**Kick-off: autonomous commercial floor sweeper**

Our dealers ask for a self-driving dry sweeper for warehouses, car parks and exhibition halls. Their customers can't staff night cleaning. Dealers commission and repair it on site. We plan 600 a year.

**Work**
- Sweep 1,500 m² an hour, with grit, fine dust and litter up to 25 mm high.
- Hold 3.5 litres of sand (6 kg).
- Draw 17 kPa of suction at full power. Exhaust air returns to the hall, so filter it to class H13.
- Run eight hours on a charge at an average of 320 W.

**Site**
- Fit 950 mm doorways. Stay within 1,150 mm long and 1,100 mm high, and under 200 kg.
- Turn round in a dead-end aisle 1.4 m wide.
- Climb 8 % ramps and cross 3 mm joint covers.
- Dry indoor floors only.

**Docking**
- Our existing dock stays. Its two level contacts press on the machine's front at 336 and 386 mm above the floor, the upper one positive. It gives 25 A to a 25.6 V system.

**People**
- It works among pedestrians. It must see obstacles ahead and behind, and stop on touch at the front.
- An emergency stop must remove all drive power, to performance level d of ISO 13849-1.
- One person must be able to push a dead machine away. Allow for 200 N by hand, forward or back, 900 mm up.

**Upkeep**
- Customers empty it and change brushes and filters without tools. Dealers must reach fuses and battery from above.

**Making**
- We have sheet-metal, tube, machining, paint, electrical and assembly shops. Regular suppliers cover castings, forgings, extrusions, plastics and composites by the usual routes, rubber, springs, circuit boards, motors and controls.

---

Axes: x forward, y left, z up, from the floor under the drive axle. Sizes are in mm.

**What the brief asks of the machine**

1. **Speed and width.** I take 0.6 m/s, a slow walk. 1,500 m²/h then needs 1,500 / (0.6 × 3,600) = 0.69 m of swept width.
2. **Loads.** I allow 175 kg plus 6 kg of sand. An 8 % ramp takes 142 N. With 2 % rolling resistance and about 40 N of brush drag, the two drive wheels must push 218 N.

**Turning in the aisle without falling back**

3. **Two driven wheels near the middle, one castor at the nose.** A steered front wheel with a fixed rear axle loses. At the permitted 1,150 length its front corners swing about 1 m from the axle, so it needs a 2 m aisle. Driving the wheels in opposite directions turns the machine about its middle. The furthest point, a brush tip, lies 585 out, or 600 with the brushes lifted, which makes a 1.2 m circle.
4. **No rear castor on the floor.** At the foot of a ramp, castors at both ends would lift the drive wheels. One castor, 428 ahead of the axle, keeps three-point contact. The battery sits at x 206 to 376 to load it.
5. **Tail wheels 38 above the floor.** A 200 N pull at 900 makes 180 N m. The weight resists with about 161 N m (1,717 N × an estimated 94 mm), so the machine can rock back. Two small wheels, 365 behind the axle, catch it at 6°. On an 8 % ramp they keep 38 − 29 = 9 of clearance.
6. **Hub motors.** Each wheel needs 218 N × 0.1 m / 2 = 11 N m and has 15. Both wheels on a 3 mm joint cover need about 19 N m each, against a 23 N m peak. The brackets are 8 mm S355. With 720 N down and 360 N sideways, the section at the shaft slot sees (360 × 100 + 720 × 48) / 593 mm³ = 119 MPa. The castor carries about 380 N and is rated for 150 kg.

**Picking up sand and litter on 320 W**

7. **Brushes lift, air only draws dust.** A suction nozzle 0.7 m wide and 25 high, at 20 m/s, moves 0.35 m³/s. At only 2 kPa that is 700 W. So a 130 × 460 roller throws dirt up a ramp into a hopper behind it.
8. **Side brushes make the width.** A full-width roller can't pass between the wheel brackets. Two 304 brushes, 480 apart, turn inward and span 784. With at most 39 N on each, drag is 39 × 0.4 × 0.14 = 2.2 N m, and each gearmotor gives 3.
9. **Both lifts float.** A rigid link could press the roller down with nearly the actuator's 750 N, and the drag would stall it. Each rod therefore ends in a 20 slot: it lifts the brushes, but can't force them down. A spring carries about half of the roller deck and leaves an estimated 52 N on new bristles. Drag is 52 × 0.4 × 0.065 = 1.4 N m. The motor gives 0.64 × 3 through a 48:16 belt, or 1.8 N m after losses. Belt pull is about 50 N, which is small for paired 6002 bearings.
10. **Lift force.** The brush carrier weighs about 8 kg. Even if all of it sat at the brushes, 132 ahead of the pivot, lifting by its 72 high lever would take only 8 × 9.81 × 132 / 72 = 144 N. The roller needs less than its deck weight of about 110 N. One 750 N self-locking actuator type serves both.
11. **Wear.** The roller can sink about 15 as bristles shorten. The gap under its core falls from 44 to 29, still above 25.
12. **Fine dust.** A trailing microfibre pad wipes what is left. It comes out with the hopper.

**Air and energy**

13. **Air path.** Air runs from roller chamber to hopper, strainer, bag, H13 cassette, blower and muffler. With the air shut off the blower draws about 21 kPa, and the dust box's 152 × 370 mouth then loads its cover with 1,180 N. The cover is 5 mm aluminium, and the box walls are fluted.
14. **Battery.** 320 W × 8 h = 2,560 Wh, which is 25.6 V × 100 Ah. The split is wheels 60 W, roller 70, side brushes 30, blower 85, electronics and lamps 75. The blower keeps to 85 W only at 60 % speed (400 × 0.6³), and roller and side brushes keep to 100 W only at about half speed. The dock refills the battery in four hours; the 135 Ah asked for in the check below take 5.4.

**Stopping among people**

15. **Seeing.** Two lidars, four depth cameras and four ultrasonic sensors cover the front and sides, and two more sensors cover reversing. A rubber safety edge runs round the nose.
16. **Stopping.** The stop button and safety edge act on a relay that opens two contactors in series. All drives lose power and spring brakes close. For pushing, a squeeze grip in the tail lifts the brakes by cable, but only while it is held, and its contacts keep the drives off. Once it is let go, the computer leaves the drives still until someone presses start on the screen.

**Skins that shrink, on a frame that doesn't**

17. **Rotomoulded HDPE shells on a welded steel frame.** At 600 a year, laid-up glass fibre would mean thousands of hand lay-ups. Rotomoulding gives closed, double-walled shapes without cores. A shell 748 wide may vary by ±0.5 %, or ±3.7. So its screws pass 11 holes, shims fill 0 to 6 at the skirt, and the roof frame's legs have slots.

**How the pieces are made**

- Frame, brackets, roller deck, shelf and muffler: laser-cut and bent steel, 2 to 8 thick, powder-coated. Posts and beams: sawn square tube.
- Body, lid, console, skirt, hopper, dust box: rotomoulded and drilled in jigs; body, hopper and dust box are also routed. Walls are 3 to 6, with large radii.
- Side panels: vacuum-formed ABS. Pods and light strips: injection-moulded, with draft along the draw.
- Hubs, stubs, cartridges and spigots: turned. Flaps and seals: die-cut.
- Bought: hub motors, castor, gearmotors, actuators, blower, battery, sensors, brushes, drives and safety parts.

**Order of assembly**

1. Weld and coat the frame; fit wheels, castor and lower lidar.
2. Hang the brush carrier and roller deck; fit roller motor, spring and belt.
3. Fit blower shelf, dust box and hose, then skirt and body.
4. Lower the battery and electronics tray through the top opening; plug in the harness. Once the battery's leads are off, two screws free the tray; the other leads have slack, so it lifts with them connected.
5. Add filters, lid, panels and brushes, and slide in the hopper.

For service, two hooks free the hopper. The roller then pushes 14 against a sprung cone and swings out. Thumb screws hold side brushes, filter and dust-box cover.

**Check against the brief**

- Size 1,033 × 852 × 975, at its longest with the brushes lifted, of 1,150 × 950 × 1,100: met. Turning circle 1.2 m in a 1.4 m aisle: met.
- Mass: open until the first machine is weighed. The estimate is 175 kg; the larger battery makes that 184 of the 200 allowed, and the hand lift comes on top.
- 1,500 m²/h: to be tested. The brushes span 784, which leaves 90 for overlap, but their outermost tips reach the floor only when the bristles bend under load.
- 25 mm litter: met in clearance along the roller, including about 41 at the throat. Beside it the belt guard hangs only 22 above the floor, and lower as bristles wear, so the side brushes must first turn litter inward. Pick-up to be tested.
- 6 kg of sand: met; the hopper holds an estimated 14 litres below its sill.
- Eight hours: missed at full brush speed. At 1,000 and 120 rpm the drags above take 1.4 × 105 + 2 × 2.2 × 12.6 = 202 W, not 100, so a charge lasts about 2,560 / 422 = 6 hours. Pick-up at half speed is to be tested, and an ageing battery has no reserve. With a fifth allowed for motor losses and a fifth for ageing, the battery must grow to (320 − 100 + 101 / 0.8) × 8 / (25.6 × 0.8) = 135 Ah for half speed, which adds 9 kg; its room has to be worked out, as the tray begins 11 above the present one. If half speed fails its test, the brushes' drag must come down: at full speed the same sum gives 185 Ah and 22 kg more, which leaves nothing of the 200 kg or of the 200 N for pushing up a ramp.
- 17 kPa: met by the sum. At 28,000 rpm the rim of the blower's single 116 wheel runs at 170 m/s. With the air shut off, such a wheel gives about 0.6 × 1.2 × 170² Pa = 21 kPa; at 18,000 rpm and 109 m/s it would stay under 1.2 × 109² Pa = 14 kPa. Suction and draw are to be measured on the first blower. At 60 % speed the rated figure falls to about 6 kPa; full speed draws 635 W and runs four hours.
- H13: met by the cassette; seal leakage to be tested.
- Ramp: met. Joint covers: met on peak torque.
- Dock: met in height, with the bars at 336 and 386, and in polarity, with the upper one positive; the machine's 50 A diode and 40 A fuse suit the 25 A. The bars lie about 24 behind the safety edge, so the reach of the dock's contacts is to be tested.
- 200 N by hand: tipping is caught by the tail wheels; strength of the plastic handles to be tested.
- Performance level d: to be validated for the whole chain.
- Obstacle detection: to be tested. Stop on touch: missed at the front camera pod, and at the side pods and wheel caps, which stand about 6 and 28 outside the safety edge; elsewhere to be tested. The edge yields less than 20, and stopping from 0.6 m/s within that takes over 0.6² / (2 × 0.02) = 9 m/s², more than the tyres can grip. So the edge must become wider, and it must also become deeper or the machine slow down near people; by how much has to be worked out. Pushing when dead: met on the level, at about 76 N with the brakes released; missed up an 8 % ramp with the brushes down, which takes 218 N. A hand lift for roller and side brushes must bring that to 218 − 40 = 178 N, or about 187 with a battery 9 kg heavier; as the 2 % rolling resistance is a guess, this push is to be measured. With the brakes released, 142 N against 76, or against 36 once the brushes are lifted, would also let the machine run away down the ramp, so the tail grip frees it only while squeezed; how long a hand can hold it is to be tested.
- Access from above: met; the fuses lie under the lid's 473 × 592 opening, and the 170 × 480 battery passes it once the tray is out. Tool-free upkeep: met by the fastenings; hand room under the lifted side brushes is to be tested.

Trade-off I accept: the wheel caps stand 34 outside the brushes, so a strip along walls stays unswept.

One I don't: the front camera pod stands about level with the safety edge, so a flat wall or a person may touch it too; the sensors must stop the machine first. The pod must be sunk into the nose so that the edge always touches first; how deep has to be worked out from the stopping distance.

The sunk camera pod, the changed safety edge, the larger battery and the hand lift aren't in the model that follows. All four hold up its release, the camera pod and the edge because people could be hurt, and battery and hand lift because the brief is missed without them.

design.py (build123d, millimetres) builds the pieces and their assembly, and ends with product, the parts list, where each made piece names the folder of its shop programs. Its other words: bodies: what moves as one, the first standing still; joins: how the copies of a body hold; joints: a tree, each at 0 in the pose drawn; stops: copies that meet at the end of a range; loops: pins that close a linkage; couples: gears, screws, belts and cables; rolls: how it runs on the floor; springs: their two ends; cables: drawn only; order: each copy with the way it comes from, and how far; show: about six seconds of the product at work; along: threaded on before the wire is fixed; bends: pressed aside as the other moves; yearly: how many are made in a year; spec: the ratings, loads, sizes and flows of such a product; drives: what moves each axis; tools: tool points with their payload. Part 1 of 6:

FILE: design.py
"""Autonomous floor sweeper. X is forward, Y left, Z up; the origin lies on the floor under the drive axle."""
import math
from functools import cache

from build123d import *


def both_sides(half, axis=1):
    """Corners of one half, and their mirror image in that coordinate."""
    return [*half, *(tuple(-v if k == axis else v for k, v in enumerate(c)) for c in reversed(half))]


# ---------------------------------------------------------------- sizes of the skin
WAIST_Z = 281  # the upper body stands here, on the chassis
FRONT_CORNER, FRONT_CORNER_R, NOSE_R = (333, 224), 150, 2600  # plan at the waist: corner centres and radii
REAR_CORNER, REAR_CORNER_R = (-348, 274), 100
TAIL_R = 1800  # bow of the tail
LEAN = (0.055, 0.00008)  # the walls lean in by a h + b h^2 at h above the waist
LEAN_NOSE, LEAN_SIDE, LEAN_TAIL = 0.95, 0.55, 0.15
SIDE_Y = FRONT_CORNER[1] + FRONT_CORNER_R
TOP_Z, SEAM_Z, LID_X, LID_GAP = 791, 770, -85, 1.5
SEAM_KNEE, SEAM_R, SEAM_SLOPE = 268, 490, 28.5
BODY_WALL, BODY_EDGE = 6, 4
FLOOR_OPENING = [(-425, 312, 70), (322, 312, 30), (402, 215, 30)]
TOP_OPENING = [(-58, 296, 40), (415, 296, 115)]  # tray and battery lift out through it
SERVICE_OPENING = [(-300, 345, 30), (30, 345, 30), (-35, 525, 30), (-300, 585, 30)]  # behind each grey panel
SONAR_Y, SONAR_Z, SONAR_X, SONAR_PITCH, SONAR_D = 175, 493, 459, 32, 20
SONAR_FLOOR, SONAR_FLARE = (62, 32, 14), 42
REAR_SONAR_Z, RELEASE_Z = 340, 680  # in the tail: two sonars for reversing, and the grip that lifts the wheel brakes
PAD_Z, PAD_FLOOR, PAD_FLARE = 361, (166, 70, 10), 50
BAR_PITCH, BAR_L, BAR_H, BAR_T, BAR_STUDS = 50, 156, 10, 10, 100
BAR_BUSH_D, BAR_FLANGE = 8, (16, 3)  # brass bushes carry the current and the nuts' force through the wall
BAR_BUSH_L, BAR_CUSHION_T, BAR_WASHER_T = 10, 5, 1  # a bush is longer than any wall; a rubber ring under its flange takes up the rest

LID_WALL, LID_EDGE, LID_LIP = 3.5, 12, 3.5
LID_TOP_Z, LID_KNEE, LID_R, LID_SLOPE, LID_CROWN_R = 804, 278, 470, 30.5, 5000
LID_BACK_X = LID_X + 7
VENT_AT = (420, 238)

SKIRT_WALL, SKIRT_EDGE = 3, 6
SKIRT_DRAFT, SKIRT_PARTING_Z = 2, 222  # the inner wall opens upward and downward from this height
SKIRT_OUT, SKIRT_IN, SWELL = 4, -19, 10  # from the body's plan; the flanks swell out to the grey panels
SWELL_X = (168, 268)
SKIRT_TOP_Z, RIM_Z, SKIRT_LOW_Z, SILL_Z, HOPPER_TOP_Z, GRIP_Z = WAIST_Z - 2, 241, 114, 55, 176, 204
WHEEL_R, ARCH_R = 100, 111
FLARE_Y, FLARE_R = 397, (133, 155)
NOTCH_W, NOTCH_DEPTH, GRIP_W = 84, 8, 240
FLANK_Y = SIDE_Y + SKIRT_OUT + SWELL

HOPPER_WALL, HOPPER_BILGE, HOPPER_FRONT_X = 4, 42, -108
RAMP, RAMP_T, RAMP_HALF = ((52, 32), (-10, HOPPER_TOP_Z)), 5, 255  # the hopper's front plate: the roller throws the dirt up it, and rises and falls along it
TONGUE_Y, NOSE_Z, CHIN_X = 235, 72, -8  # the tongue carries the ramp between the wheels; its chin clears the mop
MOUTH_W, MOUTH_Z, RAMP_WINDOW = 410, (104, 158), (83, 138)  # the ramp's window, measured up the ramp; its sill keeps 14 litres in
RAMP_RIVETS = [(y, 70) for y in (-200, -100, 0, 100, 200)] + [(y, 120) for y in (-216, 216)]
MOUTH_SEAL_T, MOUTH_SEAL_SQUEEZE, MOUTH_SEAL = 10, 3, (236, 140, 152)  # foam on the ramp: the legs' inner edge, and the top band
BOW_X, BOW_SCREWS, BOW, BOW_FOOT = -140, 120, (144, 22, 22), 8  # the carrying handle, somewhat ahead of the centre of the filled hopper
BOW_WELL, BOW_WELL_DEPTH = (64, 84, 12), 24  # room for the fingers under it
HOPPER_BEADS, BEAD_X, BEAD, BEAD_DEPTH = (-170, -60, 60, 170), -265, (250, 20, 8), 6
HATCH_X, HATCH, HATCH_RIM, HATCH_T = -312, (176, 630, 30), 14, 1.5  # the hopper is emptied and washed through its roof
HATCH_BRIDGE, HATCH_SCREWS = 40, [(HATCH_X + u, 0) for u in (-45, 45)]  # two thumb screws hold its lid to a bridge
TROUGH_X, TROUGH, TROUGH_DEPTH = -443, (18, 140, 8), 22  # fingers draw it out by this trough
CHANNEL_Y, CHANNEL_END_X, RUNNER_Z = (256, 298), -392, (48, 82)  # the runners lie in channels in its floor
OUTLET_AT, OUTLET_D, HOPPER_OUTLET_D, STRAINER_L = (-160, -140), 50, 44, 60
STRAINER_SEAT = (51, 1)  # the strainer's rim lies sunk in the roof

CONSOLE_WALL = 3.5
HANDLE_EDGE = 15
HANDLE_SIDE = [(-185, 770, 0), (-185, 804, 16), (-318, 926, 22), (-352, 899, 19), (-284, 835, 50), (-312, 770, 0)]
HANDLE_FRONT = [(348, 750, 0), (332, 905, 40), (278, 960, 0)]
HANDLE_WINDOW = [(142, 730, 0), (142, 882, 24), (297, 882, 30), (315, 730, 0)]
MAST_Z, MAST_EDGE, MAST_CORNER = 929, 6, 16
MAST_FOOT, MAST_HEAD = ((-170, 106), (-322, 122)), ((-203, 70), (-322, 90))  # x and half width, front and rear
DESK_Y, DESK = 162, [(-270, 770, 0), (-270, 850, 0), (-300, 893, 0), (-372, 893, 20), (-444, 810, 12), (-444, 770, 0)]

PANEL_T, PANEL_OUT, PANEL_EDGE_OUT, PANEL_BAND = 3, SKIRT_OUT + SWELL, 4.5, 58
PANEL_TOE_X, PANEL_TAIL_X, PANEL_KNEE, PANEL_KNEE_R = 230, -426, (60, 586), 105
PANEL_RISE = 13  # degrees by which its top edge climbs to the rear
PANEL_SCREWS, PANEL_SCREW_Z, PANEL_CUP = (-278, -76, 126), 301, (15, 15, 7)
LIGHT_W, LIGHT_T, LIGHT_GAP, PEG_D, PEG_DRAFT = 28, 4, 1, 5, 0.6
LONG_LIGHT_END_X, SHORT_LIGHT_END_X = -219, -306
LAMP_W, LAMP_T, LAMP_INSET, PEG_INSET = 8, 1.4, 8, 5.5  # an LED strip lies in a groove in each light's back

POD_WALL, POD_EDGE, BOSS_D, PILOT_D = 2.5, 7, 7, 2.7
FRONT_POD_Z, SIDE_POD_AT = 619, (119, 678)
FRONT_POD = [(-46, 0), (-18, 55), (46.5, 30), (47, 0)]  # section: up and out from the wall
FRONT_POD_FLANK = (94, 0.3, 0.53)  # half width, and what it gains upward and loses outward
SIDE_POD, SIDE_POD_HALF, SIDE_POD_BOW = [(-54, 0), (2, 52), (54, 0)], (99, 72), 700  # its underside is bowed to this radius
GATE_LAND = 1.8  # a side pod's lower rim is blunted by so much: the land looks down, and takes the gate clear of the body
FRONT_POD_SCREWS, SIDE_POD_SCREWS = [(91, 32), (56, -34)], [(74, 30), (74, -30)]
FRONT_POD_POST, SIDE_POD_POST = (60, 30, 8), (20, 19, 18)  # bosses of the camera brackets
CAMERA, CAMERA_SCREWS, WINDOW = (92, 22, 20), 45, (88, 20)
SURROUND, SURROUND_DEPTH = 4, 1  # a sunk border runs round each window

BUMPER_H, BUMPER_T, FRONT_BUMPER_Z, REAR_BUMPER_Z = 26, 20, 127, 138
FRONT_BUMPER_END_X, REAR_BUMPER_END_X, RAIL_H, RAIL_T = 272, -170, 14, 3
LIDAR_H, TOP_LIDAR_X, LOW_LIDAR_X = 45, -255, 447

DISC_T, BRUSH_H, BRUSH_PINS = 22, 78, 48
STOP_AT, KEY_AT = (-252, 715), (-182, 715)
LATCH_PIVOT, LATCH_STUD, LATCH_REST = (-77, 198), (-124, 160), (-58, 210)
WHEEL_Y, WHEEL_W = 342, 64  # inner face and width of the tyre
AXLE_D, AXLE_FLATS, AXLE_BORE, AXLE_END = 24, 21, 15, -46  # the bore passes the power cable and the signal cable side by side
BRAKE_LEVER, BRAKE_CABLE_Y, ADJUSTER_Z = 48, 297, (198, 226, 238)  # the release cable's adjuster stands in the wheel bracket, over the lever's pin
CASTOR_X, CASTOR_H, CASTOR_TRAIL, CASTOR_R, CASTOR_W, CASTOR_HOLES = 428, 108, 24, 37.5, 42, (56, 72)
BRUSH_AT, BRUSH_TILT, BRUSH_R, DISC_R = (360, 240, 86), 3, 152, 90  # middle of the disc's top; it is tipped nose down

# ---------------------------------------------------------------- sizes of the inside
DECK_Z, DECK_T, NUT_HEAD, NUT_HEAD_D, HEAVY_WASHER_T = 210, 6, 1.5, 13, 3  # underside of the deck; a rivet nut's head
DECK_TOP, DECK_OUT = DECK_Z + DECK_T, SKIRT_IN - NUT_HEAD - HEAVY_WASHER_T  # shims of 0 to 6, drawn at 3, take up the skirt's shrinkage
DECK_Y, FLANGE_X, LIP_Y = SIDE_Y + DECK_OUT, (-330, 150), 312  # the deck's upturned sides
SKIRT_SCREWS, SKIRT_SCREW_Z, SKIRT_TAB = (-290, -160, -30), 246, (130, 186)
BODY_SCREWS, FLOAT_HOLE, DRIVER_HOLE = [(x, 324) for x in (-30, 100)], 11, 14  # the shells float in wide holes; the driver comes down from under the lid
LINER, LINER_T, LINER_HOLE_D = [(165, 346), (297, 346), (410, 209)], 4, 10
TOWER_X, TOWER_Y, TOWER_T = (298, 468), 62, 8
DECK_END_X, DECK_BAY = -355, (-215, 185)  # the tail is cut away and covered, to keep the weight on the castor
TAIL_COVER_T, TAIL_SCREWS = 1.5, [(-204, 0), *both_sides([(-225, 196), (-335, 196)])]
BRACKET_T, BRACKET_X, BRACKET_BOLTS = 8, 58, [(x, 278) for x in (-40, 0, 40)]
LIDAR_SCREWS, LIDAR_FLANGE_SCREWS = (24, 30), 54
PLATE_T, PIVOT_D, PIVOT_BUSH_D, BUSH_FLANGE, PIVOT_PLAY, PIVOT_L = 8, 10, 12, 1, 1.5, 12  # arms and lugs, and their pivots
EYE_PIN, EYE_THREAD, EYE_PLAY, PLAY = 8, 6, 0.5, 0.2  # the actuators' shoulder screws
FLOAT = 20  # the rods' eyes are slots: roller and brushes hang in them by their weight, and ride up over a sill
HANGER_X, HANGER_Y = (HOPPER_FRONT_X, -65), CHANNEL_Y[0] + 3
TAIL_WHEEL_AT, TAIL_WHEEL_R, TAIL_WHEEL_W = (-365, 58), 20, 18  # they meet the floor at a tilt of 6 degrees, before the hopper does
EXHAUST_AT = (-60, 80)  # slots in the deck, behind the roller's seals
CABLE_HOLES, CABLE_HOLE_D, EDGE_LEAD_X, EDGE_LEAD_D = [*both_sides([(-90, 285), (392, 88)]), (277, 322)], 20, 310, 6

ROLLER_PIVOT, ROLLER_LIFT = (318, 150), 6.5  # the roller deck's sizes are those on the floor; it stands lifted by this angle
ROLLER_DROP, BRUSH_DROP = 4.4, 4  # degrees past first touch: they press the bristles and follow their wear, by 15 and 20 mm
ROLLER_AT, ROLLER_R, ROLLER_HALF, CORE_R = (114, 65), 65, 230, 21  # a 40 mm object passes under the core
ROLLER_Y = 8.5  # it lies off centre, which leaves room to push it off its drive dog
CHEEK_Y, CHEEK_T, CHEEK_Z, HOOD_T = 250, 4, 27, 4
HOOD, HOOD_LIP = [(191, 45), (191, 115), (164, 143), (105, 143), (68, 162)], 18  # a rubber lip on its rear edge wipes the throat
THROAT_X, THROAT_Z, THROAT_T, THROAT_SIDE_Z = 55, 136, 3, 76  # the fixed duct from hood to hopper: its brow, and the lower edge of its sides
FELT, FELT_T, FELT_SQUEEZE = (6, 128), 6, 0.6  # narrow strips of soft felt (SAE F-13) on its sides wipe the cheeks so lightly that the deck sinks by its weight
THROAT_Y = CHEEK_Y - FELT_T + FELT_SQUEEZE
CHEEK_TAIL = (42, 176)  # the cheeks lap the throat's sides at every height of the deck
FLAP_T, STRIP_T, STRIP_W, STRIP_SCREWS, SIDE_FLAP_SCREWS = 3, 2, 14, (-220, -110, 0, 110, 220), (84, 166)
MOP_LEDGE, MOP_PAD_T, MOP_X = (24, 24), 6, (-12, -50)  # the pad hangs from a ledge behind the hopper's ramp, and trails on the floor between these
CARTRIDGE_D, CARTRIDGE_FLANGE, CARTRIDGE_BOLTS, BEARING = 44, (68, 5), 56, (15, 32, 9)  # bearing 6002
DOG_D, DOG_PIN = 32, (6, 40)
BELT_PITCH, BELT_TEETH, PULLEY_TEETH, BELT_W, BELT_Y, BELT_CENTRES = 5, 120, (48, 16), 15, 283, 218.5  # HTD 5M
MOTOR_AT, MOTOR_SIZE, MOTOR_BOLTS = (ROLLER_AT[0], ROLLER_AT[1] + BELT_CENTRES), 80, 63.6
BELT_SLACK, BELT_TAKE_UP = 10, 3  # the motor slides so far down to fit the belt, and up to tension it
GUARD_HALF, GUARD_SPLIT, GUARD_TOP, GUARD_DEPTH, GUARD_T = 42, 140, 308, 50, 2  # the belt's lower and upper guard
GUARD_SCREWS = [(102, 128), (126, 128)], [(114, 152), (114, 172)]
ROLLER_EYE, LIFT_CLOSED = (130, 163), 155  # where the actuator pulls; its pin distance when closed
COUNTER_SPRING, COUNTER_SPRING_FREE, ANCHOR_L = (2, 22, 26), 104, 25
IDLER_SPRING, IDLER_SPRING_FREE = (1.5, 21, 4), 42  # it presses the roller onto its drive dog with 25 N
BRUSH_PIVOT, BRUSH_LIFT, BRUSH_EYE, BAR_D, LUG_Y, LUG_TAB = (228, 178), 8, (228, 250), 22, 300, 24
SHELF_Z, GEARBOX, GEARBOX_BOLTS, ARM_T, ARM_Y = 30, (64, 46), 48, 4, 42  # over each brush's disc
BRUSH_POST_X, BAR_HALF, EYE_W = BRUSH_EYE[0] - LIFT_CLOSED - 12, LUG_Y - BUSH_FLANGE - PIVOT_PLAY, 20

POST, POST_Y, POSTS_X, POST_TOP, PROP_X, BEAM_Z, BEAM_END_X = 30, 225, (-270, -110), 500, 15, 460, 165
LEG_W, LEG_Y, LEG_SCREWS_Z, LEG_SLOT = 25, POST_Y + POST / 2 + NUT_HEAD, (445, 480), 14  # the roof plate's legs slide on the posts to suit the body's height
ROOF_T, ROOF_Z, ROOF_X, ROOF_Y = 5, TOP_Z - BODY_WALL, (-415, -96), 252  # the plate under the body's top
CONSOLE_SCREWS, LEG_SCREW = both_sides([(-215, 70), (-400, 70)]), (-250, 326)
HINGE_AT, HINGE_YS, HINGE_HOLES, HINGE_REACH = (LID_X + 0.5, TOP_Z + 6.5), (200, 0, -200), 34, (26, 14)
STAY_TOP, STAY_PIN, STAY_Y, STAY_T, STAY_EYE_W = (85, 752), (POSTS_X[1], 520), LEG_Y + ROOF_T, 3, 16  # the pins of the lid's gas spring
STAY_SCREWS = [(STAY_TOP[0] + u, y) for u in (-50, 50) for y in (200, 226)]
LID_OPEN, MOP_T, COVER_T, STRAP_T = 70, 2, 5, 2
EDGE_BREAK = 0.3  # chamfer on cut edges that a hand meets, where a piece is too long to tumble
BATTERY_X, BATTERY_HALF, BATTERY_H, STRAP_W = (206, 376), 240, 235, 80
STRAP_Z = DECK_TOP + BATTERY_H + 4  # it squeezes its foam pad by a third
STRAP_X, STOPS_Y = sum(BATTERY_X) / 2, 150  # the strap runs across, so that its screws are in reach from above
TERMINAL_X, TERMINALS_Y, TERMINAL_POST, TERMINAL_CAP = 354, (210, 165, 40), (8, 10), (15, 12, 16)  # plus, minus and the data socket, on its top
BATTERY_GRIP, BATTERY_GRIP_Y = (100, 70, 34), 100  # two sunk handles
FLOOR_Z, FLOOR_T, FLOOR_X, FLOOR_SCREWS = BEAM_Z + POST + NUT_HEAD, 6, (-90, 200), both_sides([(-70, POST_Y), (145, POST_Y)])  # the dust box's shelf
BOX_X, BOX_Y, BOX_Z, BOX_WALL, BOX_MOUTH = (-40, 188), 223, (FLOOR_Z + FLOOR_T, 726), 6, (152, 370)  # box and shelf end behind the battery
FLUTE, FLUTES_X, FLUTES_Y = (16, 40, 14), (sum(BOX_X) / 2,), (-140, -60, 60, 140)  # floor, mouth and depth; fluted, the walls bear the 21 kPa of a shut-off blower at 5 MPa
BOX_SCREWS, INLET_Z = [(x, y) for x in (16, 132) for y in (-172, -60, 172)], 630
COVER_SCREWS = [*both_sides([(20, 202), (128, 202)]), (BOX_X[0] + 23, 0), (BOX_X[1] - 23, 0)]  # the last two stay the long rims
BLOWER_AT, BLOWER_BOLTS, FILTER_AT, FILTER, FILTER_SCREWS = (40, 80), 152, (sum(BOX_X) / 2, 80), (140, 150, 50), 176
MUFFLER, MUFFLER_T, FOAM_T = (200, 200, 130), 2, 10
SPIGOT_D, SPIGOT_BOLTS, SPIGOT_STUB, INLET_FLANGE, OUTLET_FLANGE, SEAL_T = 76, 64, 40, 8, 18, 12
SHOE_D, SHOE_T, SHOE_LEAD, SHOE_NECK = 90, 7, (13, 5), (40, 43.6, 46)  # the hopper lifts the outlet's shoe by 3 against the foam: its lead-in, and its neck's bore, outside and height
GASKET_T, GASKET_GAP, PORT_D, PORT_SEAL_T, COVER_SEAL_T = 3, 2.6, 80, 9, 4.5  # flat rubber as cut and as squeezed; the foam rings
TRAY_T, TRAY_Y, TRAY_Z, TRAY_ROOF = 5, 290, (462, 740), 25  # the electrics face an open well under the lid, with the fuses in the upper row
TRAY_X, TRAY_SCREWS, LOW_ROW, HIGH_ROW = FLOOR_X[1] + TRAY_T, [(y, 526) for y in (98, -98)], 535, 664
UNITS = {"Computer": ((170, 110, 50), [(200, LOW_ROW)]), "Safety relay": ((56, 90, 50), [(-74, HIGH_ROW)]), "Wheel drive": ((150, 97, 35), [(-195, LOW_ROW)]),
         "Main fuse": ((44, 80, 30), [(264, HIGH_ROW)]), "Contactor": ((44, 60, 55), [(214, HIGH_ROW), (164, HIGH_ROW)]), "Ground bar": ((30, 80, 30), [(121, HIGH_ROW)]),
         "Branch fuses": ((90, 80, 35), [(55, HIGH_ROW)]), "Charge diode": ((44, 60, 30), [(-18, HIGH_ROW)]),
         "Motor driver": ((56, 96, 28), [(-136, HIGH_ROW), (-198, HIGH_ROW), (-260, HIGH_ROW)])}  # size, and places on the tray
ISOLATOR, ISOLATOR_AT, ISOLATOR_SCREWS = (52, 52, 36), (258, HIGH_ROW), [(0, 32), (0, -32)]  # on the tray's back, in reach under the lid
BOARD, BOARD_R, BOARD_AT, BOARD_HOLES, BOARD_LIFT = (160, 110, 1.6), 3, (0, LOW_ROW), (150, 100), 8
BOARD_PLUGS = {"right lamps": (-62, 44), "left lamps": (-46, 44), "bus": (-20, 44), "lid": (20, 44), "key": (40, 44), "relay": (56, 44),
               "supply": (-62, -44), "computer": (-46, -44), "lift supply": (-26, -44), "roller lift": (-8, -44), "brush lift": (20, -44), "hopper": (52, -44)}
SPEAKER_AT, SPEAKER, SPEAKER_SCREWS = (285, -296), (50, 25), [(31, 0), (-31, 0)]  # it sounds down through the deck, ahead of the wheel
SCREEN, SCREEN_SCREWS = (180, 92, 8), (168, 50)  # 7 inch
HOPPER_SENSOR, SENSOR_Z, LID_SENSOR = (-160, 140), HOPPER_TOP_Z + 5, (40, 318)  # a coded magnet in the hopper's roof lies under the first, one in the lid over the second
LID_MAGNET_HOLE, LID_MAGNET_HEAD, LID_MAGNET_L = 12, 15, 12  # it lies flush in a countersink in the lid's underside
PANEL_STUDS, STUD_D = [(-335, 560), (5, 520)], 8
PEG_HOLE, STUD_HOLE, LAMP_LEAD_HOLE, SONAR_THREAD = 8, 12, 8, 16  # pegs and studs sit in rubber sleeves
SMALL_NUT_HOLE, SMALL_NUT_HEAD, RIVET_HOLE = 5, 0.8, 4.1  # M3 rivet nuts; the rails' blind rivets

# ---------------------------------------------------------------- outlines and surfaces
FRONT_VIEW, SIDE_VIEW = Plane.YZ, Plane.XZ  # sketches in (y, z) and (x, z)
ON_FLOOR = (Align.CENTER, Align.CENTER, Align.MIN)
HANGING = (Align.CENTER, Align.CENTER, Align.MAX)


def tan(degrees):
    return math.tan(math.radians(degrees))


def polar(radius, degrees):
    return radius * math.cos(math.radians(degrees)), radius * math.sin(math.radians(degrees))


def rounded(corners, grow=0.0, least=0.0, closed=True):
    """Lines and arcs through corners (u, v, radius), moved to their right by grow; no radius falls under least."""
    spots = [Vector(c[0], c[1]) for c in corners]
    stops = []
    for k, spot in enumerate(spots):
        ahead, behind = (spots[(k + 1) % len(spots)] - spot).normalized(), (spot - spots[k - 1]).normalized()
        if not closed:
            behind, ahead = ahead if k == 0 else behind, behind if k == len(spots) - 1 else ahead
        turn = math.atan2(behind.cross(ahead).Z, behind.dot(ahead))
        outward = (behind + ahead).normalized().cross(Vector(0, 0, 1))
        spot += outward * grow / math.cos(turn / 2)
        if len(corners[k]) > 2 and corners[k][2] and abs(turn) > 1e-6:
            radius = max(corners[k][2] + math.copysign(1, turn) * grow, least)
            reach = radius * abs(math.tan(turn / 2))
            stops.append((spot - behind * reach, spot - outward * math.copysign(radius / math.cos(turn / 2) - radius, turn), spot + ahead * reach))
        else:
            stops.append((spot,))
    edges = []
    for k, stop in enumerate(stops):
        if len(stop) == 3:
            edges.append(Edge.make_three_point_arc(*stop))
        if (closed or k + 1 < len(stops)) and (stops[(k + 1) % len(stops)][0] - stop[-1]).length > 1e-5:
            edges.append(Edge.make_line(stop[-1], stops[(k + 1) % len(stops)][0]))
    return Wire(edges)


def outline(corners, grow=0.0, least=0.0):
    """The face inside corners (u, v, radius), grown by grow."""
    area = sum(a[0] * b[1] - b[0] * a[1] for a, b in zip(corners, [*corners[1:], corners[0]]))
    return Face(rounded(corners if area > 0 else corners[::-1], grow, least))


def prism(face, plane, start, end):
    """The face, laid on the plane and drawn along its normal from start to end."""
    return Solid.extrude(plane.offset(start) * face, plane.z_dir * (end - start))


def across(face, y0=-500, y1=500):
    """A side view, drawn across the machine from y0 to y1."""
    return prism(face, SIDE_VIEW, -y1, -y0)


def creases(part):
    """The edges at which two faces meet at an angle."""
    sides = {}
    for face in part.faces():
        for edge in face.edges():
            sides.setdefault(edge, []).append(face)
    return ShapeList(e for e, f in sides.items() if len(f) == 2 and f[0].normal_at(e @ 0.5).dot(f[1].normal_at(e @ 0.5)) < 0.998)


def lean(z):
    return LEAN[0] * (z - WAIST_Z) + LEAN[1] * (z - WAIST_Z) ** 2


def corner_centres(z):
    side = LEAN_SIDE * lean(z)
    return Vector(FRONT_CORNER[0] - LEAN_NOSE * lean(z), FRONT_CORNER[1] - side), Vector(REAR_CORNER[0] + LEAN_TAIL * lean(z), REAR_CORNER[1] - side)


def bow(centre, corner_r, bow_r, out, way):
    """One end of the plan, from flank to flank: a corner, the bow and the other corner."""
    hub = Vector(centre.X - way * math.sqrt((bow_r - corner_r) ** 2 - centre.Y**2), 0)
    ray, flank = (centre - hub).normalized(), Vector(0, 1)
    left = [centre + d * (corner_r + out) for d in (flank, (flank + ray).normalized(), ray)]
    right = [Vector(p.X, -p.Y) for p in reversed(left)]
    return [Edge.make_three_point_arc(*p) for p in (left, (left[2], hub + Vector(way * (bow_r + out), 0), right[0]), right)]


def ogee(a, b):
    """Two arcs that lead from a to b, both ends along X."""
    middle, way = (a + b) / 2, Vector(math.copysign(1, b.X - a.X), 0)
    return [Edge.make_tangent_arc(a, way, middle), Edge.make_tangent_arc(b, -way, middle)]


def plan(z, out=0.0, swell=0.0):
    """The body's plan at height z, grown by out, and behind the lidar slot by swell more."""
    front, rear = corner_centres(z)
    edges = bow(front, FRONT_CORNER_R, NOSE_R, out, 1) + bow(rear, REAR_CORNER_R, TAIL_R, out + swell, -1)
    for side in (1, -1):
        y = side * (front.Y + FRONT_CORNER_R + out)
        a, b = Vector(rear.X, y + side * swell), Vector(front.X, y)
        if swell:
            c, d = Vector(SWELL_X[0], a.Y), Vector(SWELL_X[1], y)
            edges += [Edge.make_line(a, c), *ogee(c, d), Edge.make_line(d, b)]
        else:
            edges.append(Edge.make_line(a, b))
    return Wire(edges)


@cache
def hull(out=0.0):
    """The leaning walls of body and lid, grown by out."""
    return Solid.make_loft([Pos(0, 0, z) * plan(z, out) for z in (WAIST_Z - 40, 550, LID_TOP_Z + 40)])


def on_flank(x, z, out=0.0):
    """The point of the left wall at x and z, out from the skin."""
    rear = corner_centres(z)[1]
    return Vector(x, rear.Y + math.sqrt((REAR_CORNER_R + out) ** 2 - min(x - rear.X, 0) ** 2), z)


def on_nose(y, z, out=0.0):
    front = corner_centres(z)[0]
    return Vector(front.X - math.sqrt((NOSE_R - FRONT_CORNER_R) ** 2 - front.Y**2) + math.sqrt((NOSE_R + out) ** 2 - y * y), y, z)


def flank_plane(x, z, out=0.0, side=1):
    """Square to the side wall: Y points up along it, Z outward."""
    spot, up = on_flank(x, z), on_flank(x, z + 1) - on_flank(x, z - 1)
    return Plane((x, side * spot.Y, z), x_dir=(-side, 0, 0), z_dir=(0, side * up.Z, -up.Y)).offset(out)


def nose_plane(y, z, out=0.0):
    along, up = on_nose(y + 1, z) - on_nose(y - 1, z), on_nose(y, z + 1) - on_nose(y, z - 1)
    return Plane(on_nose(y, z), x_dir=along, z_dir=along.cross(up)).offset(out)


def on_tail(y, z):
    rear = corner_centres(z)[1]
    return Vector(rear.X + math.sqrt((TAIL_R - REAR_CORNER_R) ** 2 - rear.Y**2) - math.sqrt(TAIL_R**2 - y * y), y, z)


def tail_plane(y, z):
    along, up = on_tail(y - 1, z) - on_tail(y + 1, z), on_tail(y, z + 1) - on_tail(y, z - 1)
    return Plane(on_tail(y, z), x_dir=along, z_dir=along.cross(up))


# ---------------------------------------------------------------- rotomoulded shells
# Each has a form function: wall = 0 gives its outside, and its wall thickness gives the room inside.
def seam_line(corners_behind, lift=0.0):
    """The line between body and lid, continued behind by corners_behind."""
    return [*corners_behind, (SEAM_KNEE, SEAM_Z + lift, SEAM_R), (560, SEAM_Z + lift - (560 - SEAM_KNEE) * tan(SEAM_SLOPE), 0)]


def dish(plane, floor, flare, wall, depth=30):
    """A flared recess with rounded corners; its floor lies on the plane."""
    width, height, radius = floor
    grow = wall * tan((90 - flare) / 2)
    with BuildPart() as tool:
        for rise, more in ((-wall, grow), (depth, grow + (depth + wall) * tan(flare))):
            with BuildSketch(plane.offset(rise)):
                RectangleRounded(width + 2 * more, height + 2 * more, radius + more)
        loft(ruled=True)
        fillet(tool.edges().group_by(Axis(plane.origin, plane.z_dir))[0], 2 + wall)
    return tool.part


def pad_plane():
    """The floor of the recess that takes the charging bars."""
    return nose_plane(0, PAD_Z, -5)


@cache
def body_form(wall=0.0):
    step = [(-560, WAIST_Z, 0), (-560, TOP_Z, 0), (LID_X, TOP_Z, 5), (LID_X, SEAM_Z, 3)]
    with BuildPart() as form:
        add(hull(-wall))
        add(across(outline([*seam_line(step), (560, WAIST_Z, 0)], -wall, 3.3 if wall else 0)), mode=Mode.INTERSECT)
        fillet(creases(form.part), 3 if wall else BODY_EDGE)
        for y in (SONAR_Y, -SONAR_Y):
            add(dish(Plane((SONAR_X, y, SONAR_Z), (0, 1, 0), (1, 0, 0)), SONAR_FLOOR, SONAR_FLARE, wall), mode=Mode.SUBTRACT)
        add(dish(pad_plane(), PAD_FLOOR, PAD_FLARE, wall, 12), mode=Mode.SUBTRACT)
        fillet(creases(form.part), 6 if wall else 5)
    return form.part


def lid_top(x, y):
    """Height of the lid's sloping nose."""
    return LID_TOP_Z - (x - LID_KNEE) * tan(LID_SLOPE) - y * y / (2 * LID_CROWN_R)


def vent_plane(side):
    x, y = VENT_AT[0], side * VENT_AT[1]
    return Plane((x, y, lid_top(x, y)), z_dir=(tan(LID_SLOPE), y / LID_CROWN_R, 1))


@cache
def lid_form(wall=0.0):
    crown = [(-200, 560, 0), (-200, LID_TOP_Z, 0), (LID_KNEE, LID_TOP_Z, LID_R), (540, lid_top(540, 0), 0), (540, 560, 0)]
    axis = Axis((0, 0, LID_TOP_Z - LID_CROWN_R), (1, 0, 0))
    underside = [*seam_line([(LID_BACK_X, 900, 0), (LID_BACK_X, SEAM_Z + LID_GAP, 0)], LID_GAP), (560, 900, 0)]
    with BuildPart() as form:
        add(hull(-wall))
        add(Solid.revolve((SIDE_VIEW * outline(crown, -wall)).rotate(axis, -10), 20, axis), mode=Mode.INTERSECT)
        fillet(creases(form.part).filter_by(lambda e: e.center().Z > 600), LID_EDGE - wall)
        add(across(outline(underside, -wall)), mode=Mode.INTERSECT)
        fillet(creases(form.part), 1.5 if wall else LID_LIP)
        for side in (1, -1):  # dimples round the two vent holes
            add(Solid.make_sphere(18 + wall, angle1=-90, angle2=0).moved(Location(vent_plane(side).offset(15.5))), mode=Mode.SUBTRACT)
    return form.part


def skirt_side_view():
    low = HOPPER_TOP_Z + 3
    arch_end = (WHEEL_R + ARCH_R - low) / tan(40)
    shoulder = ARCH_R * tan(20)
    return [(-560, SKIRT_TOP_Z, 0), (262, SKIRT_TOP_Z, 10), (284, RIM_Z, 22), (560, RIM_Z, 0), (560, SKIRT_LOW_Z, 0), (254, SKIRT_LOW_Z, 8), (220, SILL_Z, 10),
            (ARCH_R, SILL_Z, 34), (ARCH_R, WHEEL_R + ARCH_R, ARCH_R), (-shoulder, WHEEL_R + ARCH_R, ARCH_R), (-shoulder - arch_end, low, 10), (-560, low, 0)]


def grip_notch(grow=0.0):
    """The tail is cut away for a hand to grip the hopper."""
    low = HOPPER_TOP_Z + 3
    half = [(GRIP_W / 2, GRIP_Z, 10), (GRIP_W / 2 + GRIP_Z - low, low, 14), (GRIP_W, low, 0), (GRIP_W, SILL_Z, 0)]
    return prism(outline(both_sides(half, 0), grow), FRONT_VIEW, -560, -400)


def skirt_inside(z):
    """How far the skirt's inner wall lies out from the body's plan; it meets the heads of the flanks' rivet nuts at SKIRT_IN."""
    return SKIRT_IN + (abs(z - SKIRT_PARTING_Z) - (SKIRT_SCREW_Z - NUT_HEAD_D / 2 - SKIRT_PARTING_Z)) * tan(SKIRT_DRAFT)


@cache
def skirt_form(wall=0.0):
    flare = [(0, FLANK_Y - 12), (0, FLARE_Y), (FLARE_R[0], FLARE_Y, 20), (2 * FLARE_R[1] - FLARE_R[0], 2 * FLANK_Y - FLARE_Y)]
    notch = both_sides([(NOTCH_W / 2, RIM_Z - NOTCH_DEPTH, 4), (NOTCH_W / 2 + NOTCH_DEPTH, RIM_Z, 10), (NOTCH_W, RIM_Z, 0), (NOTCH_W, WAIST_Z, 0)], 0)
    with BuildPart() as form:
        add(prism(Face(plan(WAIST_Z, SKIRT_OUT - wall, SWELL)), Plane.XY, -80, 320))
        for side in (1, -1):
            section = rounded(flare[1:], wall, closed=False)
            ends = section @ 0, section @ 1
            back = Wire.make_polygon([ends[1], (ends[1].X, 300), (0, 300), ends[0]], close=False)
            add(Pos(0, 0, WHEEL_R) * Rot(90 - 90 * side, 0, 0) * Solid.revolve(Face(Wire([*section.edges(), *back.edges()])).rotate(Axis.Y, 90), 360, Axis.Y))
        fillet(creases(form.part).filter_by(lambda e: -70 < e.center().Z < 300), 20 + wall)
        add(Solid.make_loft([Pos(0, 0, z) * plan(WAIST_Z, skirt_inside(z) + wall) for z in (0, SKIRT_PARTING_Z, 330)], True), mode=Mode.SUBTRACT)
        add(across(outline(skirt_side_view(), -wall)), mode=Mode.INTERSECT)
        add(prism(outline(notch, wall), FRONT_VIEW, 420, 560), mode=Mode.SUBTRACT)
        add(grip_notch(wall), mode=Mode.SUBTRACT)
        fillet(creases(form.part).filter_by(lambda e: any(abs((e @ t).Z - SKIRT_PARTING_Z) > 0.01 for t in (0, 0.5))), SKIRT_EDGE - wall)
    return form.part


def hopper_plan(out=0.0):
    """The pan behind the wheels, with the foot of the arch's flare."""
    rear, x = corner_centres(WAIST_Z)[1], HOPPER_FRONT_X + out
    edges = bow(rear, REAR_CORNER_R, TAIL_R, SKIRT_OUT + SWELL + out, -1)
    for side in (1, -1):
        a, b = Vector(-FLARE_R[1] - 13, side * (FLANK_Y + out)), Vector(-FLARE_R[0] + 8, side * (FLARE_Y + out))
        edges += [Edge.make_line((rear.X, a.Y), a), *ogee(a, b), Edge.make_line(b, (x, b.Y))]
    return Face(Wire([*edges, Edge.make_line((x, FLARE_Y + out), (x, -FLARE_Y - out))]))


def hatch_plane():
    """The floor of the recess in which the hopper's lid lies."""
    return Plane((HATCH_X, 0, HOPPER_TOP_Z - BEAD_DEPTH))


def ramp_plane():
    """The ramp's back: Y runs up it from its lower edge, Z points back and down."""
    (xa, za), (xb, zb) = RAMP
    return Plane((xa, 0, za), x_dir=(0, -1, 0), z_dir=(za - zb, 0, xb - xa)).offset(RAMP_T)


def behind_ramp(up, back):
    """The point (x, z) that lies so far up the ramp and behind its back."""
    spot = ramp_plane().from_local_coords((0, up, back))
    return spot.X, spot.Z


def on_ramp(z, ahead):
    """The point (x, z) at that height which lies so far ahead of the ramp's face."""
    (xa, za), (xb, zb) = RAMP
    return xa + ((z - za) * (xb - xa) + ahead * math.dist(*RAMP)) / (zb - za), z


@cache
def hopper_form(wall=0.0):
    low, high = SILL_Z + wall, HOPPER_TOP_Z - wall
    tongue = [(HOPPER_FRONT_X - 40, SILL_Z, 0), (CHIN_X, SILL_Z, 30), (*on_ramp(NOSE_Z, -RAMP_T), 12), (*on_ramp(HOPPER_TOP_Z, -RAMP_T), 0), (HOPPER_FRONT_X - 40, HOPPER_TOP_Z, 0)]
    channel = (2 * (HOPPER_FRONT_X - CHANNEL_END_X), CHANNEL_Y[1] - CHANNEL_Y[0], 12)
    with BuildPart() as form:
        add(prism(hopper_plan(-wall), Plane.XY, low, high))
        fillet(form.edges().group_by(Axis.Z)[0].sort_by(Axis.X)[:-1], HOPPER_BILGE - wall)
        add(across(outline(tongue, -wall), wall - TONGUE_Y, TONGUE_Y - wall))
        fillet(creases(form.part).filter_by(Axis.Z).filter_by(lambda e: abs(e.center().Y) < TONGUE_Y + 1 and e.center().X < HOPPER_FRONT_X + 1), 8 + wall)
        fillet(creases(form.part).filter_by(lambda e: e.center().Z < high - 1), 8 - wall)
        for side in (1, -1):
            add(dish(Plane((HOPPER_FRONT_X, side * sum(CHANNEL_Y) / 2, RUNNER_Z[1]), x_dir=(1, 0, 0), z_dir=(0, 0, -1)), channel, 5, wall, 40), mode=Mode.SUBTRACT)
        for y in HOPPER_BEADS:  # stiffening beads in the floor
            add(dish(Plane((BEAD_X, y, SILL_Z + BEAD_DEPTH), x_dir=(1, 0, 0), z_dir=(0, 0, -1)), BEAD, 50, wall, 10), mode=Mode.SUBTRACT)
        add(dish(hatch_plane(), HATCH, 50, wall, 10), mode=Mode.SUBTRACT)
        add(dish(Plane((TROUGH_X, 0, HOPPER_TOP_Z - TROUGH_DEPTH)), TROUGH, 10, wall), mode=Mode.SUBTRACT)
        add(dish(Plane((BOW_X, 0, HOPPER_TOP_Z - BOW_WELL_DEPTH)), BOW_WELL, 10, wall), mode=Mode.SUBTRACT)
        fillet(creases(form.part), 2 if wall else 5)
    return form.part


@cache
def console_form(wall=0.0):
    foot = TOP_Z - 30
    with BuildPart() as handles:
        add(across(outline(HANDLE_SIDE, -wall)))
        add(prism(outline(both_sides(HANDLE_FRONT, 0), -wall), FRONT_VIEW, -400, -100), mode=Mode.INTERSECT)
        for side in (1, -1):
            add(prism(outline([(side * y, z, r) for y, z, r in HANDLE_WINDOW], wall), FRONT_VIEW, -400, -100), mode=Mode.SUBTRACT)
        fillet(creases(handles.part).filter_by(lambda e: e.center().Z > 780), HANDLE_EDGE - wall)
    with BuildPart() as mast:
        for z, (front, rear) in ((foot, MAST_FOOT), (MAST_Z, MAST_HEAD)):
            add(Plane.XY.offset(z) * outline(both_sides([(*rear, MAST_CORNER), (*front, MAST_CORNER)]), -1.03 * wall))
        loft(ruled=True)
        split(bisect_by=Plane.XY.offset(MAST_Z - 0.01 - wall), keep=Keep.BOTTOM)
        fillet(mast.edges().group_by(Axis.Z)[-1], MAST_EDGE - wall)
    with BuildPart() as desk:
        add(across(outline(DESK, -wall), wall - DESK_Y, DESK_Y - wall))
        fillet(creases(desk.part).filter_by(lambda e: e.center().Z > 780), 10 - wall)
    with BuildPart() as form:
        add(handles.part.fuse(desk.part, mast.part))
        split(bisect_by=Plane.XY.offset(TOP_Z + wall))
        fillet(creases(form.part).filter_by(lambda e: e.center().Z > TOP_Z + wall + 0.1), 2.5 + wall)
        fillet(creases(form.part), 1.5 if wall else 3)
    return form.part


def both(kind, side):
    """The left piece, or its mirror image for side = -1."""
    return kind if side > 0 else kind.mirror(Plane.XZ)


def drill(plane, spots, d, depth=12):
    """Holes on the plane that reach depth to each side of it."""
    return [Solid.make_cylinder(d / 2, 2 * depth, Plane(plane.from_local_coords((*spot, -depth)), z_dir=plane.z_dir)) for spot in spots]


# ---------------------------------------------------------------- grey panels and lights
def panel_edge(toe=0.0, tail=0.0):
    """Front and top edge of a grey panel, from toe to tail."""
    (x, z), end = PANEL_KNEE, PANEL_TAIL_X - tail
    return [(PANEL_TOE_X + toe * (PANEL_TOE_X - x) / (z - WAIST_Z), WAIST_Z - toe), (x, z, PANEL_KNEE_R), (end, z + (x - end) * tan(PANEL_RISE))]


def panel_outline(grow=0.0):
    toe, knee, tail = panel_edge()
    return outline([(*toe, 2), knee, (*tail, 5), (PANEL_TAIL_X, WAIST_Z, 5)], grow)


def panel_bevel(sink):
    """What the bevel along the front and top edge takes off the panel."""
    rails = []
    for grow in (14, -PANEL_BAND - 20):
        out = PANEL_EDGE_OUT - grow * (PANEL_OUT - PANEL_EDGE_OUT) / PANEL_BAND - sink
        line = rounded(panel_edge(70, 8 + grow * tan(PANEL_RISE)), grow, closed=False)
        rails.append([Edge.make_spline([on_flank((e @ t).X, (e @ t).Y, out) for t in steps], parameters=steps) for e, steps in zip(line.edges(), BEVEL_STEPS)])
    return [Solid.extrude(Face.make_surface_from_curves(a, b), (0, 90, 0)) for a, b in zip(*rails)]


BEVEL_STEPS = [[k / 4 for k in range(5)], [k / 6 for k in range(7)], [1 - (1 - k / 30) ** 2 for k in range(31)]]


@cache
def panel_form(sink=0.0, grow=0.0):
    """The left panel's face, or what lies sink under it."""
    with BuildPart() as form:
        add(hull(PANEL_OUT - sink))
        add(across(panel_outline(grow), 250, 450), mode=Mode.INTERSECT)
        add(panel_bevel(sink), mode=Mode.SUBTRACT)
        for x in PANEL_SCREWS:
            add(dish(flank_plane(x, PANEL_SCREW_Z, PANEL_EDGE_OUT), PANEL_CUP, 20, sink, 14), mode=Mode.SUBTRACT)
        if not sink:
            fillet(creases(form.part).filter_by(lambda e: any(math.hypot(e.center().X - x, e.center().Z - PANEL_SCREW_Z) < 16 for x in PANEL_SCREWS)), 1.2)
    return form.part


def make_side_panel(side):
    with BuildPart() as panel:
        add(panel_form())
        add(panel_form(PANEL_T, 4), mode=Mode.SUBTRACT)
        for x in PANEL_SCREWS:
            add(drill(flank_plane(x, PANEL_SCREW_Z), [(0, 0)], 6.6), mode=Mode.SUBTRACT)
    return both(panel.part, side)

def light_line(grow, long, draft=0.0):
    """A line beside the panel's edge, as long as the long or the short light, less draft at each end."""
    line = rounded(panel_edge(60, 20), grow, closed=False).edges()
    a, b, c, d = line[0] @ 0, line[0] @ 1, line[2] @ 0, line[2] @ 1
    at_x = lambda x: c + (d - c) * ((x - c.X) / (d.X - c.X))
    if not long:
        return [Edge.make_line(at_x(SHORT_LIGHT_END_X - grow / 3 - draft), at_x(PANEL_TAIL_X + 8 + draft))]
    return [Edge.make_line(a + (b - a) * ((WAIST_Z + 1 + draft - a.Y) / (b.Y - a.Y)), b), line[1], Edge.make_line(c, at_x(LONG_LIGHT_END_X + grow / 4 + draft))]


def light_spots(long, places, offset=LIGHT_W / 2):
    """Places (x, z) along a light, so far from its inner edge."""
    line = Wire(light_line(LIGHT_GAP + offset, long))
    return [(round((line @ t).X), round((line @ t).Y)) for t in places]


LIGHT_PEGS = {long: light_spots(long, places, LIGHT_W - PEG_INSET) for long, places in ((True, (0.05, 0.28, 0.52, 0.75, 0.96)), (False, (0.08, 0.38)))}
LAMP_LEADS = [*light_spots(True, (0.92,)), *light_spots(False, (0.23,))]


def light_blank(long, width=LIGHT_W, short=0.0):
    """A band along the middle of a light, drawn outward with its draft."""
    rims, middle = [], LIGHT_GAP + LIGHT_W / 2
    for y, draft in ((350, -0.3), (390, 0.7)) if long else ((295, -0.6), (375, 0.25)):
        inner, outer = (light_line(middle + way * (width / 2 - draft), long, short + draft) for way in (-1, 1))
        rims.append(SIDE_VIEW.offset(-y) * Wire([*inner, Edge.make_line(inner[-1] @ 1, outer[-1] @ 1), *outer[::-1], Edge.make_line(outer[0] @ 0, inner[0] @ 0)]))
    return Solid.make_loft(rims, True)


def light_groove(long):
    return light_blank(long, LAMP_W + 1.5, LAMP_INSET - 1) & hull(LAMP_T + 0.2)


def light_pegs(long):
    """Drafted pegs on a light's back; the longest is also its sprue."""
    pegs = []
    for k, (x, z) in enumerate(LIGHT_PEGS[long]):
        root = on_flank(x, z, 1)
        length, radius = root.Y - 342 if long and k == 2 else 9, PEG_D / 2 + 0.05
        pegs.append(Solid.make_cone(radius, radius - length * tan(PEG_DRAFT), length, Plane(root, z_dir=(0, -1, 0))))
    return pegs


def make_light(long, side):
    with BuildPart() as light:
        add(light_blank(long))
        add(hull(LIGHT_T), mode=Mode.INTERSECT)
        add(light_groove(long), mode=Mode.SUBTRACT)
        add(hull(0.1), mode=Mode.SUBTRACT)
        add(light_pegs(long))
    return both(light.part, side)


def make_lamp(long, side):
    """An LED strip without dots, as it lies in its groove."""
    with BuildPart() as lamp:
        add(light_blank(long, LAMP_W, LAMP_INSET))
        add(hull(LAMP_T + 0.18), mode=Mode.INTERSECT)
        add(hull(0.18), mode=Mode.SUBTRACT)
    return both(lamp.part, side)


# ---------------------------------------------------------------- camera pods (Z points out of the wall, Y up)
def below_wall(section, depth=12):
    """A pod's section, carried on into the wall."""
    (a, b), (c, d) = [Vector(*p) for p in section[:2]], [Vector(*p) for p in section[-2:]]
    first, last = a + (a - b) * (depth / b.Y), d + (d - c) * (depth / c.Y)
    return [(first.X, first.Y), *section[1:-1], (last.X, last.Y)]


def facet(a, b, along, sink=0.0):
    """The plane of a pod's face from a to b, at the share along; Z points out."""
    run = Vector(0, b[0] - a[0], b[1] - a[1])
    return Plane(Vector(0, *a) + run * along, x_dir=(1, 0, 0), z_dir=Vector(1, 0, 0).cross(run)).offset(-sink)


def front_cameras():
    """The planes of the two lenses in the front pod."""
    return Plane((0, FRONT_POD_POST[1], FRONT_POD_POST[2] + CAMERA[2])), facet(*FRONT_POD[:2], 0.56, POD_WALL + 0.5)


def side_camera():
    return facet(*SIDE_POD[:2], 0.6, POD_WALL + 2)


def pod_form(front, wall=0.0):
    if front:
        half, gain, loss = FRONT_POD_FLANK
    else:
        half, gain, loss = SIDE_POD_HALF[0], 0.04, (SIDE_POD_HALF[0] - SIDE_POD_HALF[1]) / SIDE_POD[1][1]
    with BuildPart() as form:
        add(prism(outline(below_wall(FRONT_POD if front else SIDE_POD), -wall), Plane.YZ, -150, 150))
        if not front:
            under = facet(*SIDE_POD[:2], -1, SIDE_POD_BOW + 0.01)
            add(Solid.make_cylinder(SIDE_POD_BOW - wall, 300, Plane(under.origin, x_dir=(1, 0, 0), z_dir=under.y_dir)), mode=Mode.INTERSECT)
        for side in (1, -1):
            split(bisect_by=Plane((side * half, 0, 0), z_dir=(side, -gain, loss)).offset(-wall), keep=Keep.BOTTOM)
        fillet(form.edges().filter_by(lambda e: e.center().Z > 0), POD_EDGE - wall)
        if not front:
            split(bisect_by=Plane((0, SIDE_POD[0][0] + GATE_LAND, 0), z_dir=(0, 1, 0)), keep=Keep.TOP)
    return form.part


def pod_seat(front):
    """The wall under a pod."""
    if front:
        return Solid.make_cylinder(NOSE_R, 400, Plane((0, -200, 0.05 - NOSE_R), x_dir=(0, 0, -1), z_dir=(0, 1, 0))).intersect(Solid.make_box(400, 300, 60, Plane((-200, -150, -40))))[0]
    return Solid.make_box(400, 300, 40, Plane((-200, -150, -40)))


def pod_screws(front):
    return both_sides(FRONT_POD_SCREWS if front else SIDE_POD_SCREWS, 0)


def pod_room(front):
    """The inside of a pod, round its bosses."""
    u, v, w = FRONT_POD_POST if front else SIDE_POD_POST
    bosses = [(*spot, -3) for spot in pod_screws(front)] + [(u, v, w), (-u, v, w)]
    inside = pod_form(front, POD_WALL)
    with BuildPart() as room:
        add(inside)
        for x, y, z in bosses:
            add(Solid.make_cone(BOSS_D / 2 - 0.3, BOSS_D / 2 + 0.3, 60, Plane((x, y, z))), mode=Mode.SUBTRACT)
        for x, y, z in bosses:
            add(Solid.make_cone(PILOT_D / 2 + 0.05, PILOT_D / 2 - 0.35, 40, Plane((x, y, z))) & inside)
    return room.part


def pod_windows(front):
    """The flared plugs of the windows and their borders: those drawn along Z first."""
    floor = pod_form(front, SURROUND_DEPTH)

    def plug(plane, height, taper, start=-5):
        with BuildPart() as part:
            for border in (SURROUND, 0):
                with BuildSketch(plane.offset(start)):
                    SlotOverall(WINDOW[0] - 2 + 2 * border, height - 2 + 2 * border)
                extrude(amount=30, taper=-taper)
                if border:
                    add(floor, mode=Mode.SUBTRACT)
        return part.part
    if front:
        upper, lower = front_cameras()
        return [plug(upper, WINDOW[1], 12, -1), plug(Plane(lower.origin, x_dir=(1, 0, 0), z_dir=(0, -1, 0)), WINDOW[1] - 2, 12)]
    return [plug(Plane(side_camera().origin), WINDOW[1] - 3, 6, -8)]


def make_pod(front):
    with BuildPart() as pod:
        add(pod_form(front))
        add([pod_room(front), pod_seat(front), *pod_windows(front)], mode=Mode.SUBTRACT)
    return pod.part


def make_camera():
    """Stereo depth camera; its glass lies on z = 0, two M3 holes in its back."""
    length, height, depth = CAMERA
    with BuildPart() as camera:
        with BuildSketch():
            SlotOverall(length, height)
        extrude(amount=-depth)
        with Locations(*[(x, 0, 0) for x in (-27, -6, 9, 27)]):
            Cylinder(4.5, 1, align=HANGING, mode=Mode.SUBTRACT)
        with Locations((CAMERA_SCREWS / 2, 0, -depth), (-CAMERA_SCREWS / 2, 0, -depth)):
            Cylinder(1.5, 6, align=ON_FLOOR, mode=Mode.SUBTRACT)
    return camera.part


# ---------------------------------------------------------------- bumpers
def bumper_line(front, out=0.0, short=0.0):
    """The skin's line under a bumper, moved out; it runs from left to right."""
    centre = corner_centres(WAIST_Z)[not front]
    radius, big, skin, end = (FRONT_CORNER_R, NOSE_R, SKIRT_OUT, FRONT_BUMPER_END_X + short) if front else (REAR_CORNER_R, TAIL_R, SKIRT_OUT + SWELL, REAR_BUMPER_END_X - short)
    arcs = bow(centre, radius, big, skin + out, 1 if front else -1)
    a, b = arcs[0] @ 0, arcs[2] @ 1
    return [Edge.make_line((end, a.Y), a), *arcs, Edge.make_line(b, (end, b.Y))]


def along_bumper(front, section, short=0.0):
    """The section (out, up), swept along a bumper's line."""
    line = Wire(bumper_line(front, 0, short))
    return Solid.sweep(Plane(bumper_line(front, 0, short)[0] @ 0, x_dir=(0, 1, 0), z_dir=(1, 0, 0)) * section, line)


def edge_lead_plane():
    """On the outside of the front rail, where the lead of the safety edge passes it."""
    return Plane((EDGE_LEAD_X, SIDE_Y + SKIRT_OUT + RAIL_T, 0), z_dir=(0, 1, 0))


def make_bumper(front):
    """Hollow rubber profile with a channel for its rail."""
    with BuildSketch() as section:
        add(outline([(0, -BUMPER_H / 2), (BUMPER_T, -BUMPER_H / 2, 7), (BUMPER_T, BUMPER_H / 2, 7), (0, BUMPER_H / 2)]))
        with Locations((13, 0)):
            RectangleRounded(8, BUMPER_H - 8, 3.5, mode=Mode.SUBTRACT)
        Rectangle(2 * RAIL_T, RAIL_H, mode=Mode.SUBTRACT)
    with BuildPart() as bumper:
        add(along_bumper(front, section.sketch.face()))
        for plane in rail_rivets(front):
            add(drill(plane, [(0, 0)], 9, 3.2), mode=Mode.SUBTRACT)
        if front:
            add(drill(edge_lead_plane(), [(0, 0)], EDGE_LEAD_D, 9), mode=Mode.SUBTRACT)
    return bumper.part


def rail_rivets(front):
    """Planes on the outside of a bumper's rail, at its rivets."""
    line, planes = bumper_line(front, RAIL_T), []
    for edge, t in ((0, 0.3), (2, 0.12), (2, 0.5), (2, 0.88), (4, 0.7)):
        spot, way = line[edge] @ t, line[edge] % t
        planes.append(Plane(spot, z_dir=way.cross(Vector(0, 0, -1 if front else 1))))
    return planes


def make_bumper_rail(front):
    with BuildPart() as rail:
        add(along_bumper(front, outline([(0, -RAIL_H / 2), (RAIL_T, -RAIL_H / 2), (RAIL_T, RAIL_H / 2), (0, RAIL_H / 2)])))
        for plane in rail_rivets(front):
            add(drill(plane, [(0, 0)], RIVET_HOLE, 5), mode=Mode.SUBTRACT)
        if front:
            add(drill(edge_lead_plane(), [(0, 0)], EDGE_LEAD_D, 5), mode=Mode.SUBTRACT)
    return rail.part


# ---------------------------------------------------------------- the shells as pieces, and where their holes are
SIDES = (1, -1)
DOWN, UP, FORWARD, BACK = Vector(0, 0, -1), Vector(0, 0, 1), Vector(1, 0, 0), Vector(-1, 0, 0)


def facing(spot, way):
    return Plane(spot, z_dir=way)


def sideways(x, y, z, side, way=1):
    """A plane on the left (side = 1) or right flank, facing outward, or inward for way = -1."""
    return Plane((x, side * y, z), x_dir=(1, 0, 0), z_dir=(0, side * way, 0))


def spots(plane, places):
    return [Plane(plane.from_local_coords(tuple(p)), x_dir=plane.x_dir, z_dir=plane.z_dir) for p in places]


def grid(along, across_):
    return [(a * along / 2, b * across_ / 2) for a in SIDES for b in SIDES]


def circle(diameter, count, start=0):
    return [polar(diameter / 2, start + 360 * k / count) for k in range(count)]


def cutters(holes):
    """Solids for holes given as (plane on the face, diameter, depth)."""
    return [Solid.make_cylinder(d / 2, depth + 3, plane.offset(-depth)) for plane, d, depth in holes]


def pod_planes():
    return [nose_plane(0, FRONT_POD_Z), *(flank_plane(*SIDE_POD_AT, 0, side) for side in SIDES)]


def pod_screw_planes():
    """Where each pod screw meets the outside of the wall."""
    front, *flanks = pod_planes()
    planes = spots(front, [(u, v, -u * u / (2 * NOSE_R)) for u, v in pod_screws(True)])
    return planes + [p for plane in flanks for p in spots(plane, pod_screws(False))]


CAMERA_LEADS = [(37, 20.5, 8), (37, -10, 20), (37, -5, 14), (37, -5, 14)]  # each camera's socket in its pod


def camera_lead_planes():
    front, *flanks = pod_planes()
    return [spots(pod, [lead[:2]])[0] for pod, lead in zip([front, front, *flanks], CAMERA_LEADS)]


def sonar_planes():
    return [facing((SONAR_X, y, SONAR_Z + 2), FORWARD) for centre in (SONAR_Y, -SONAR_Y) for y in (centre + SONAR_PITCH / 2, centre - SONAR_PITCH / 2)]


def rear_sonar_planes():
    return [tail_plane(side * SONAR_Y, REAR_SONAR_Z) for side in SIDES]


def bar_planes():
    return spots(pad_plane(), [(0, BAR_PITCH / 2), (0, -BAR_PITCH / 2)])


def bar_screw_planes():
    return [p for bar in bar_planes() for p in spots(bar, [(BAR_STUDS / 2, 0), (-BAR_STUDS / 2, 0)])]


def panel_nut_planes():
    return [flank_plane(x, PANEL_SCREW_Z, 0, side) for side in SIDES for x in PANEL_SCREWS]


def panel_stud_planes(side):
    way = flank_plane(*PANEL_STUDS[0], 0, side).z_dir
    return [facing(flank_plane(x, z, 0, side).origin, way) for x, z in PANEL_STUDS]


def peg_planes():
    return [sideways(x, on_flank(x, z).Y, z, side) for side in SIDES for long in (True, False) for x, z in LIGHT_PEGS[long]]


def lamp_planes():
    return [flank_plane(x, z, 0, side) for side in SIDES for x, z in LAMP_LEADS]


def hinge_holes(lid):
    """Planes at the hinges' screws, on the lid's back or on the body's top."""
    ys = [y + k * HINGE_HOLES / 2 for y in HINGE_YS for k in SIDES]
    return [facing((LID_BACK_X, y, HINGE_AT[1] - HINGE_REACH[1]), BACK) if lid else facing((HINGE_AT[0] - HINGE_REACH[0], y, TOP_Z), UP) for y in ys]


def console_nuts():
    return [*CONSOLE_SCREWS, *both_sides([LEG_SCREW])]


MAST_CABLE_AT, MAST_CABLE_D = (-260, 0), 25


def switch_planes():
    """Stop button, key switch and brake release."""
    return [flank_plane(*STOP_AT), flank_plane(*KEY_AT), tail_plane(0, RELEASE_Z)]
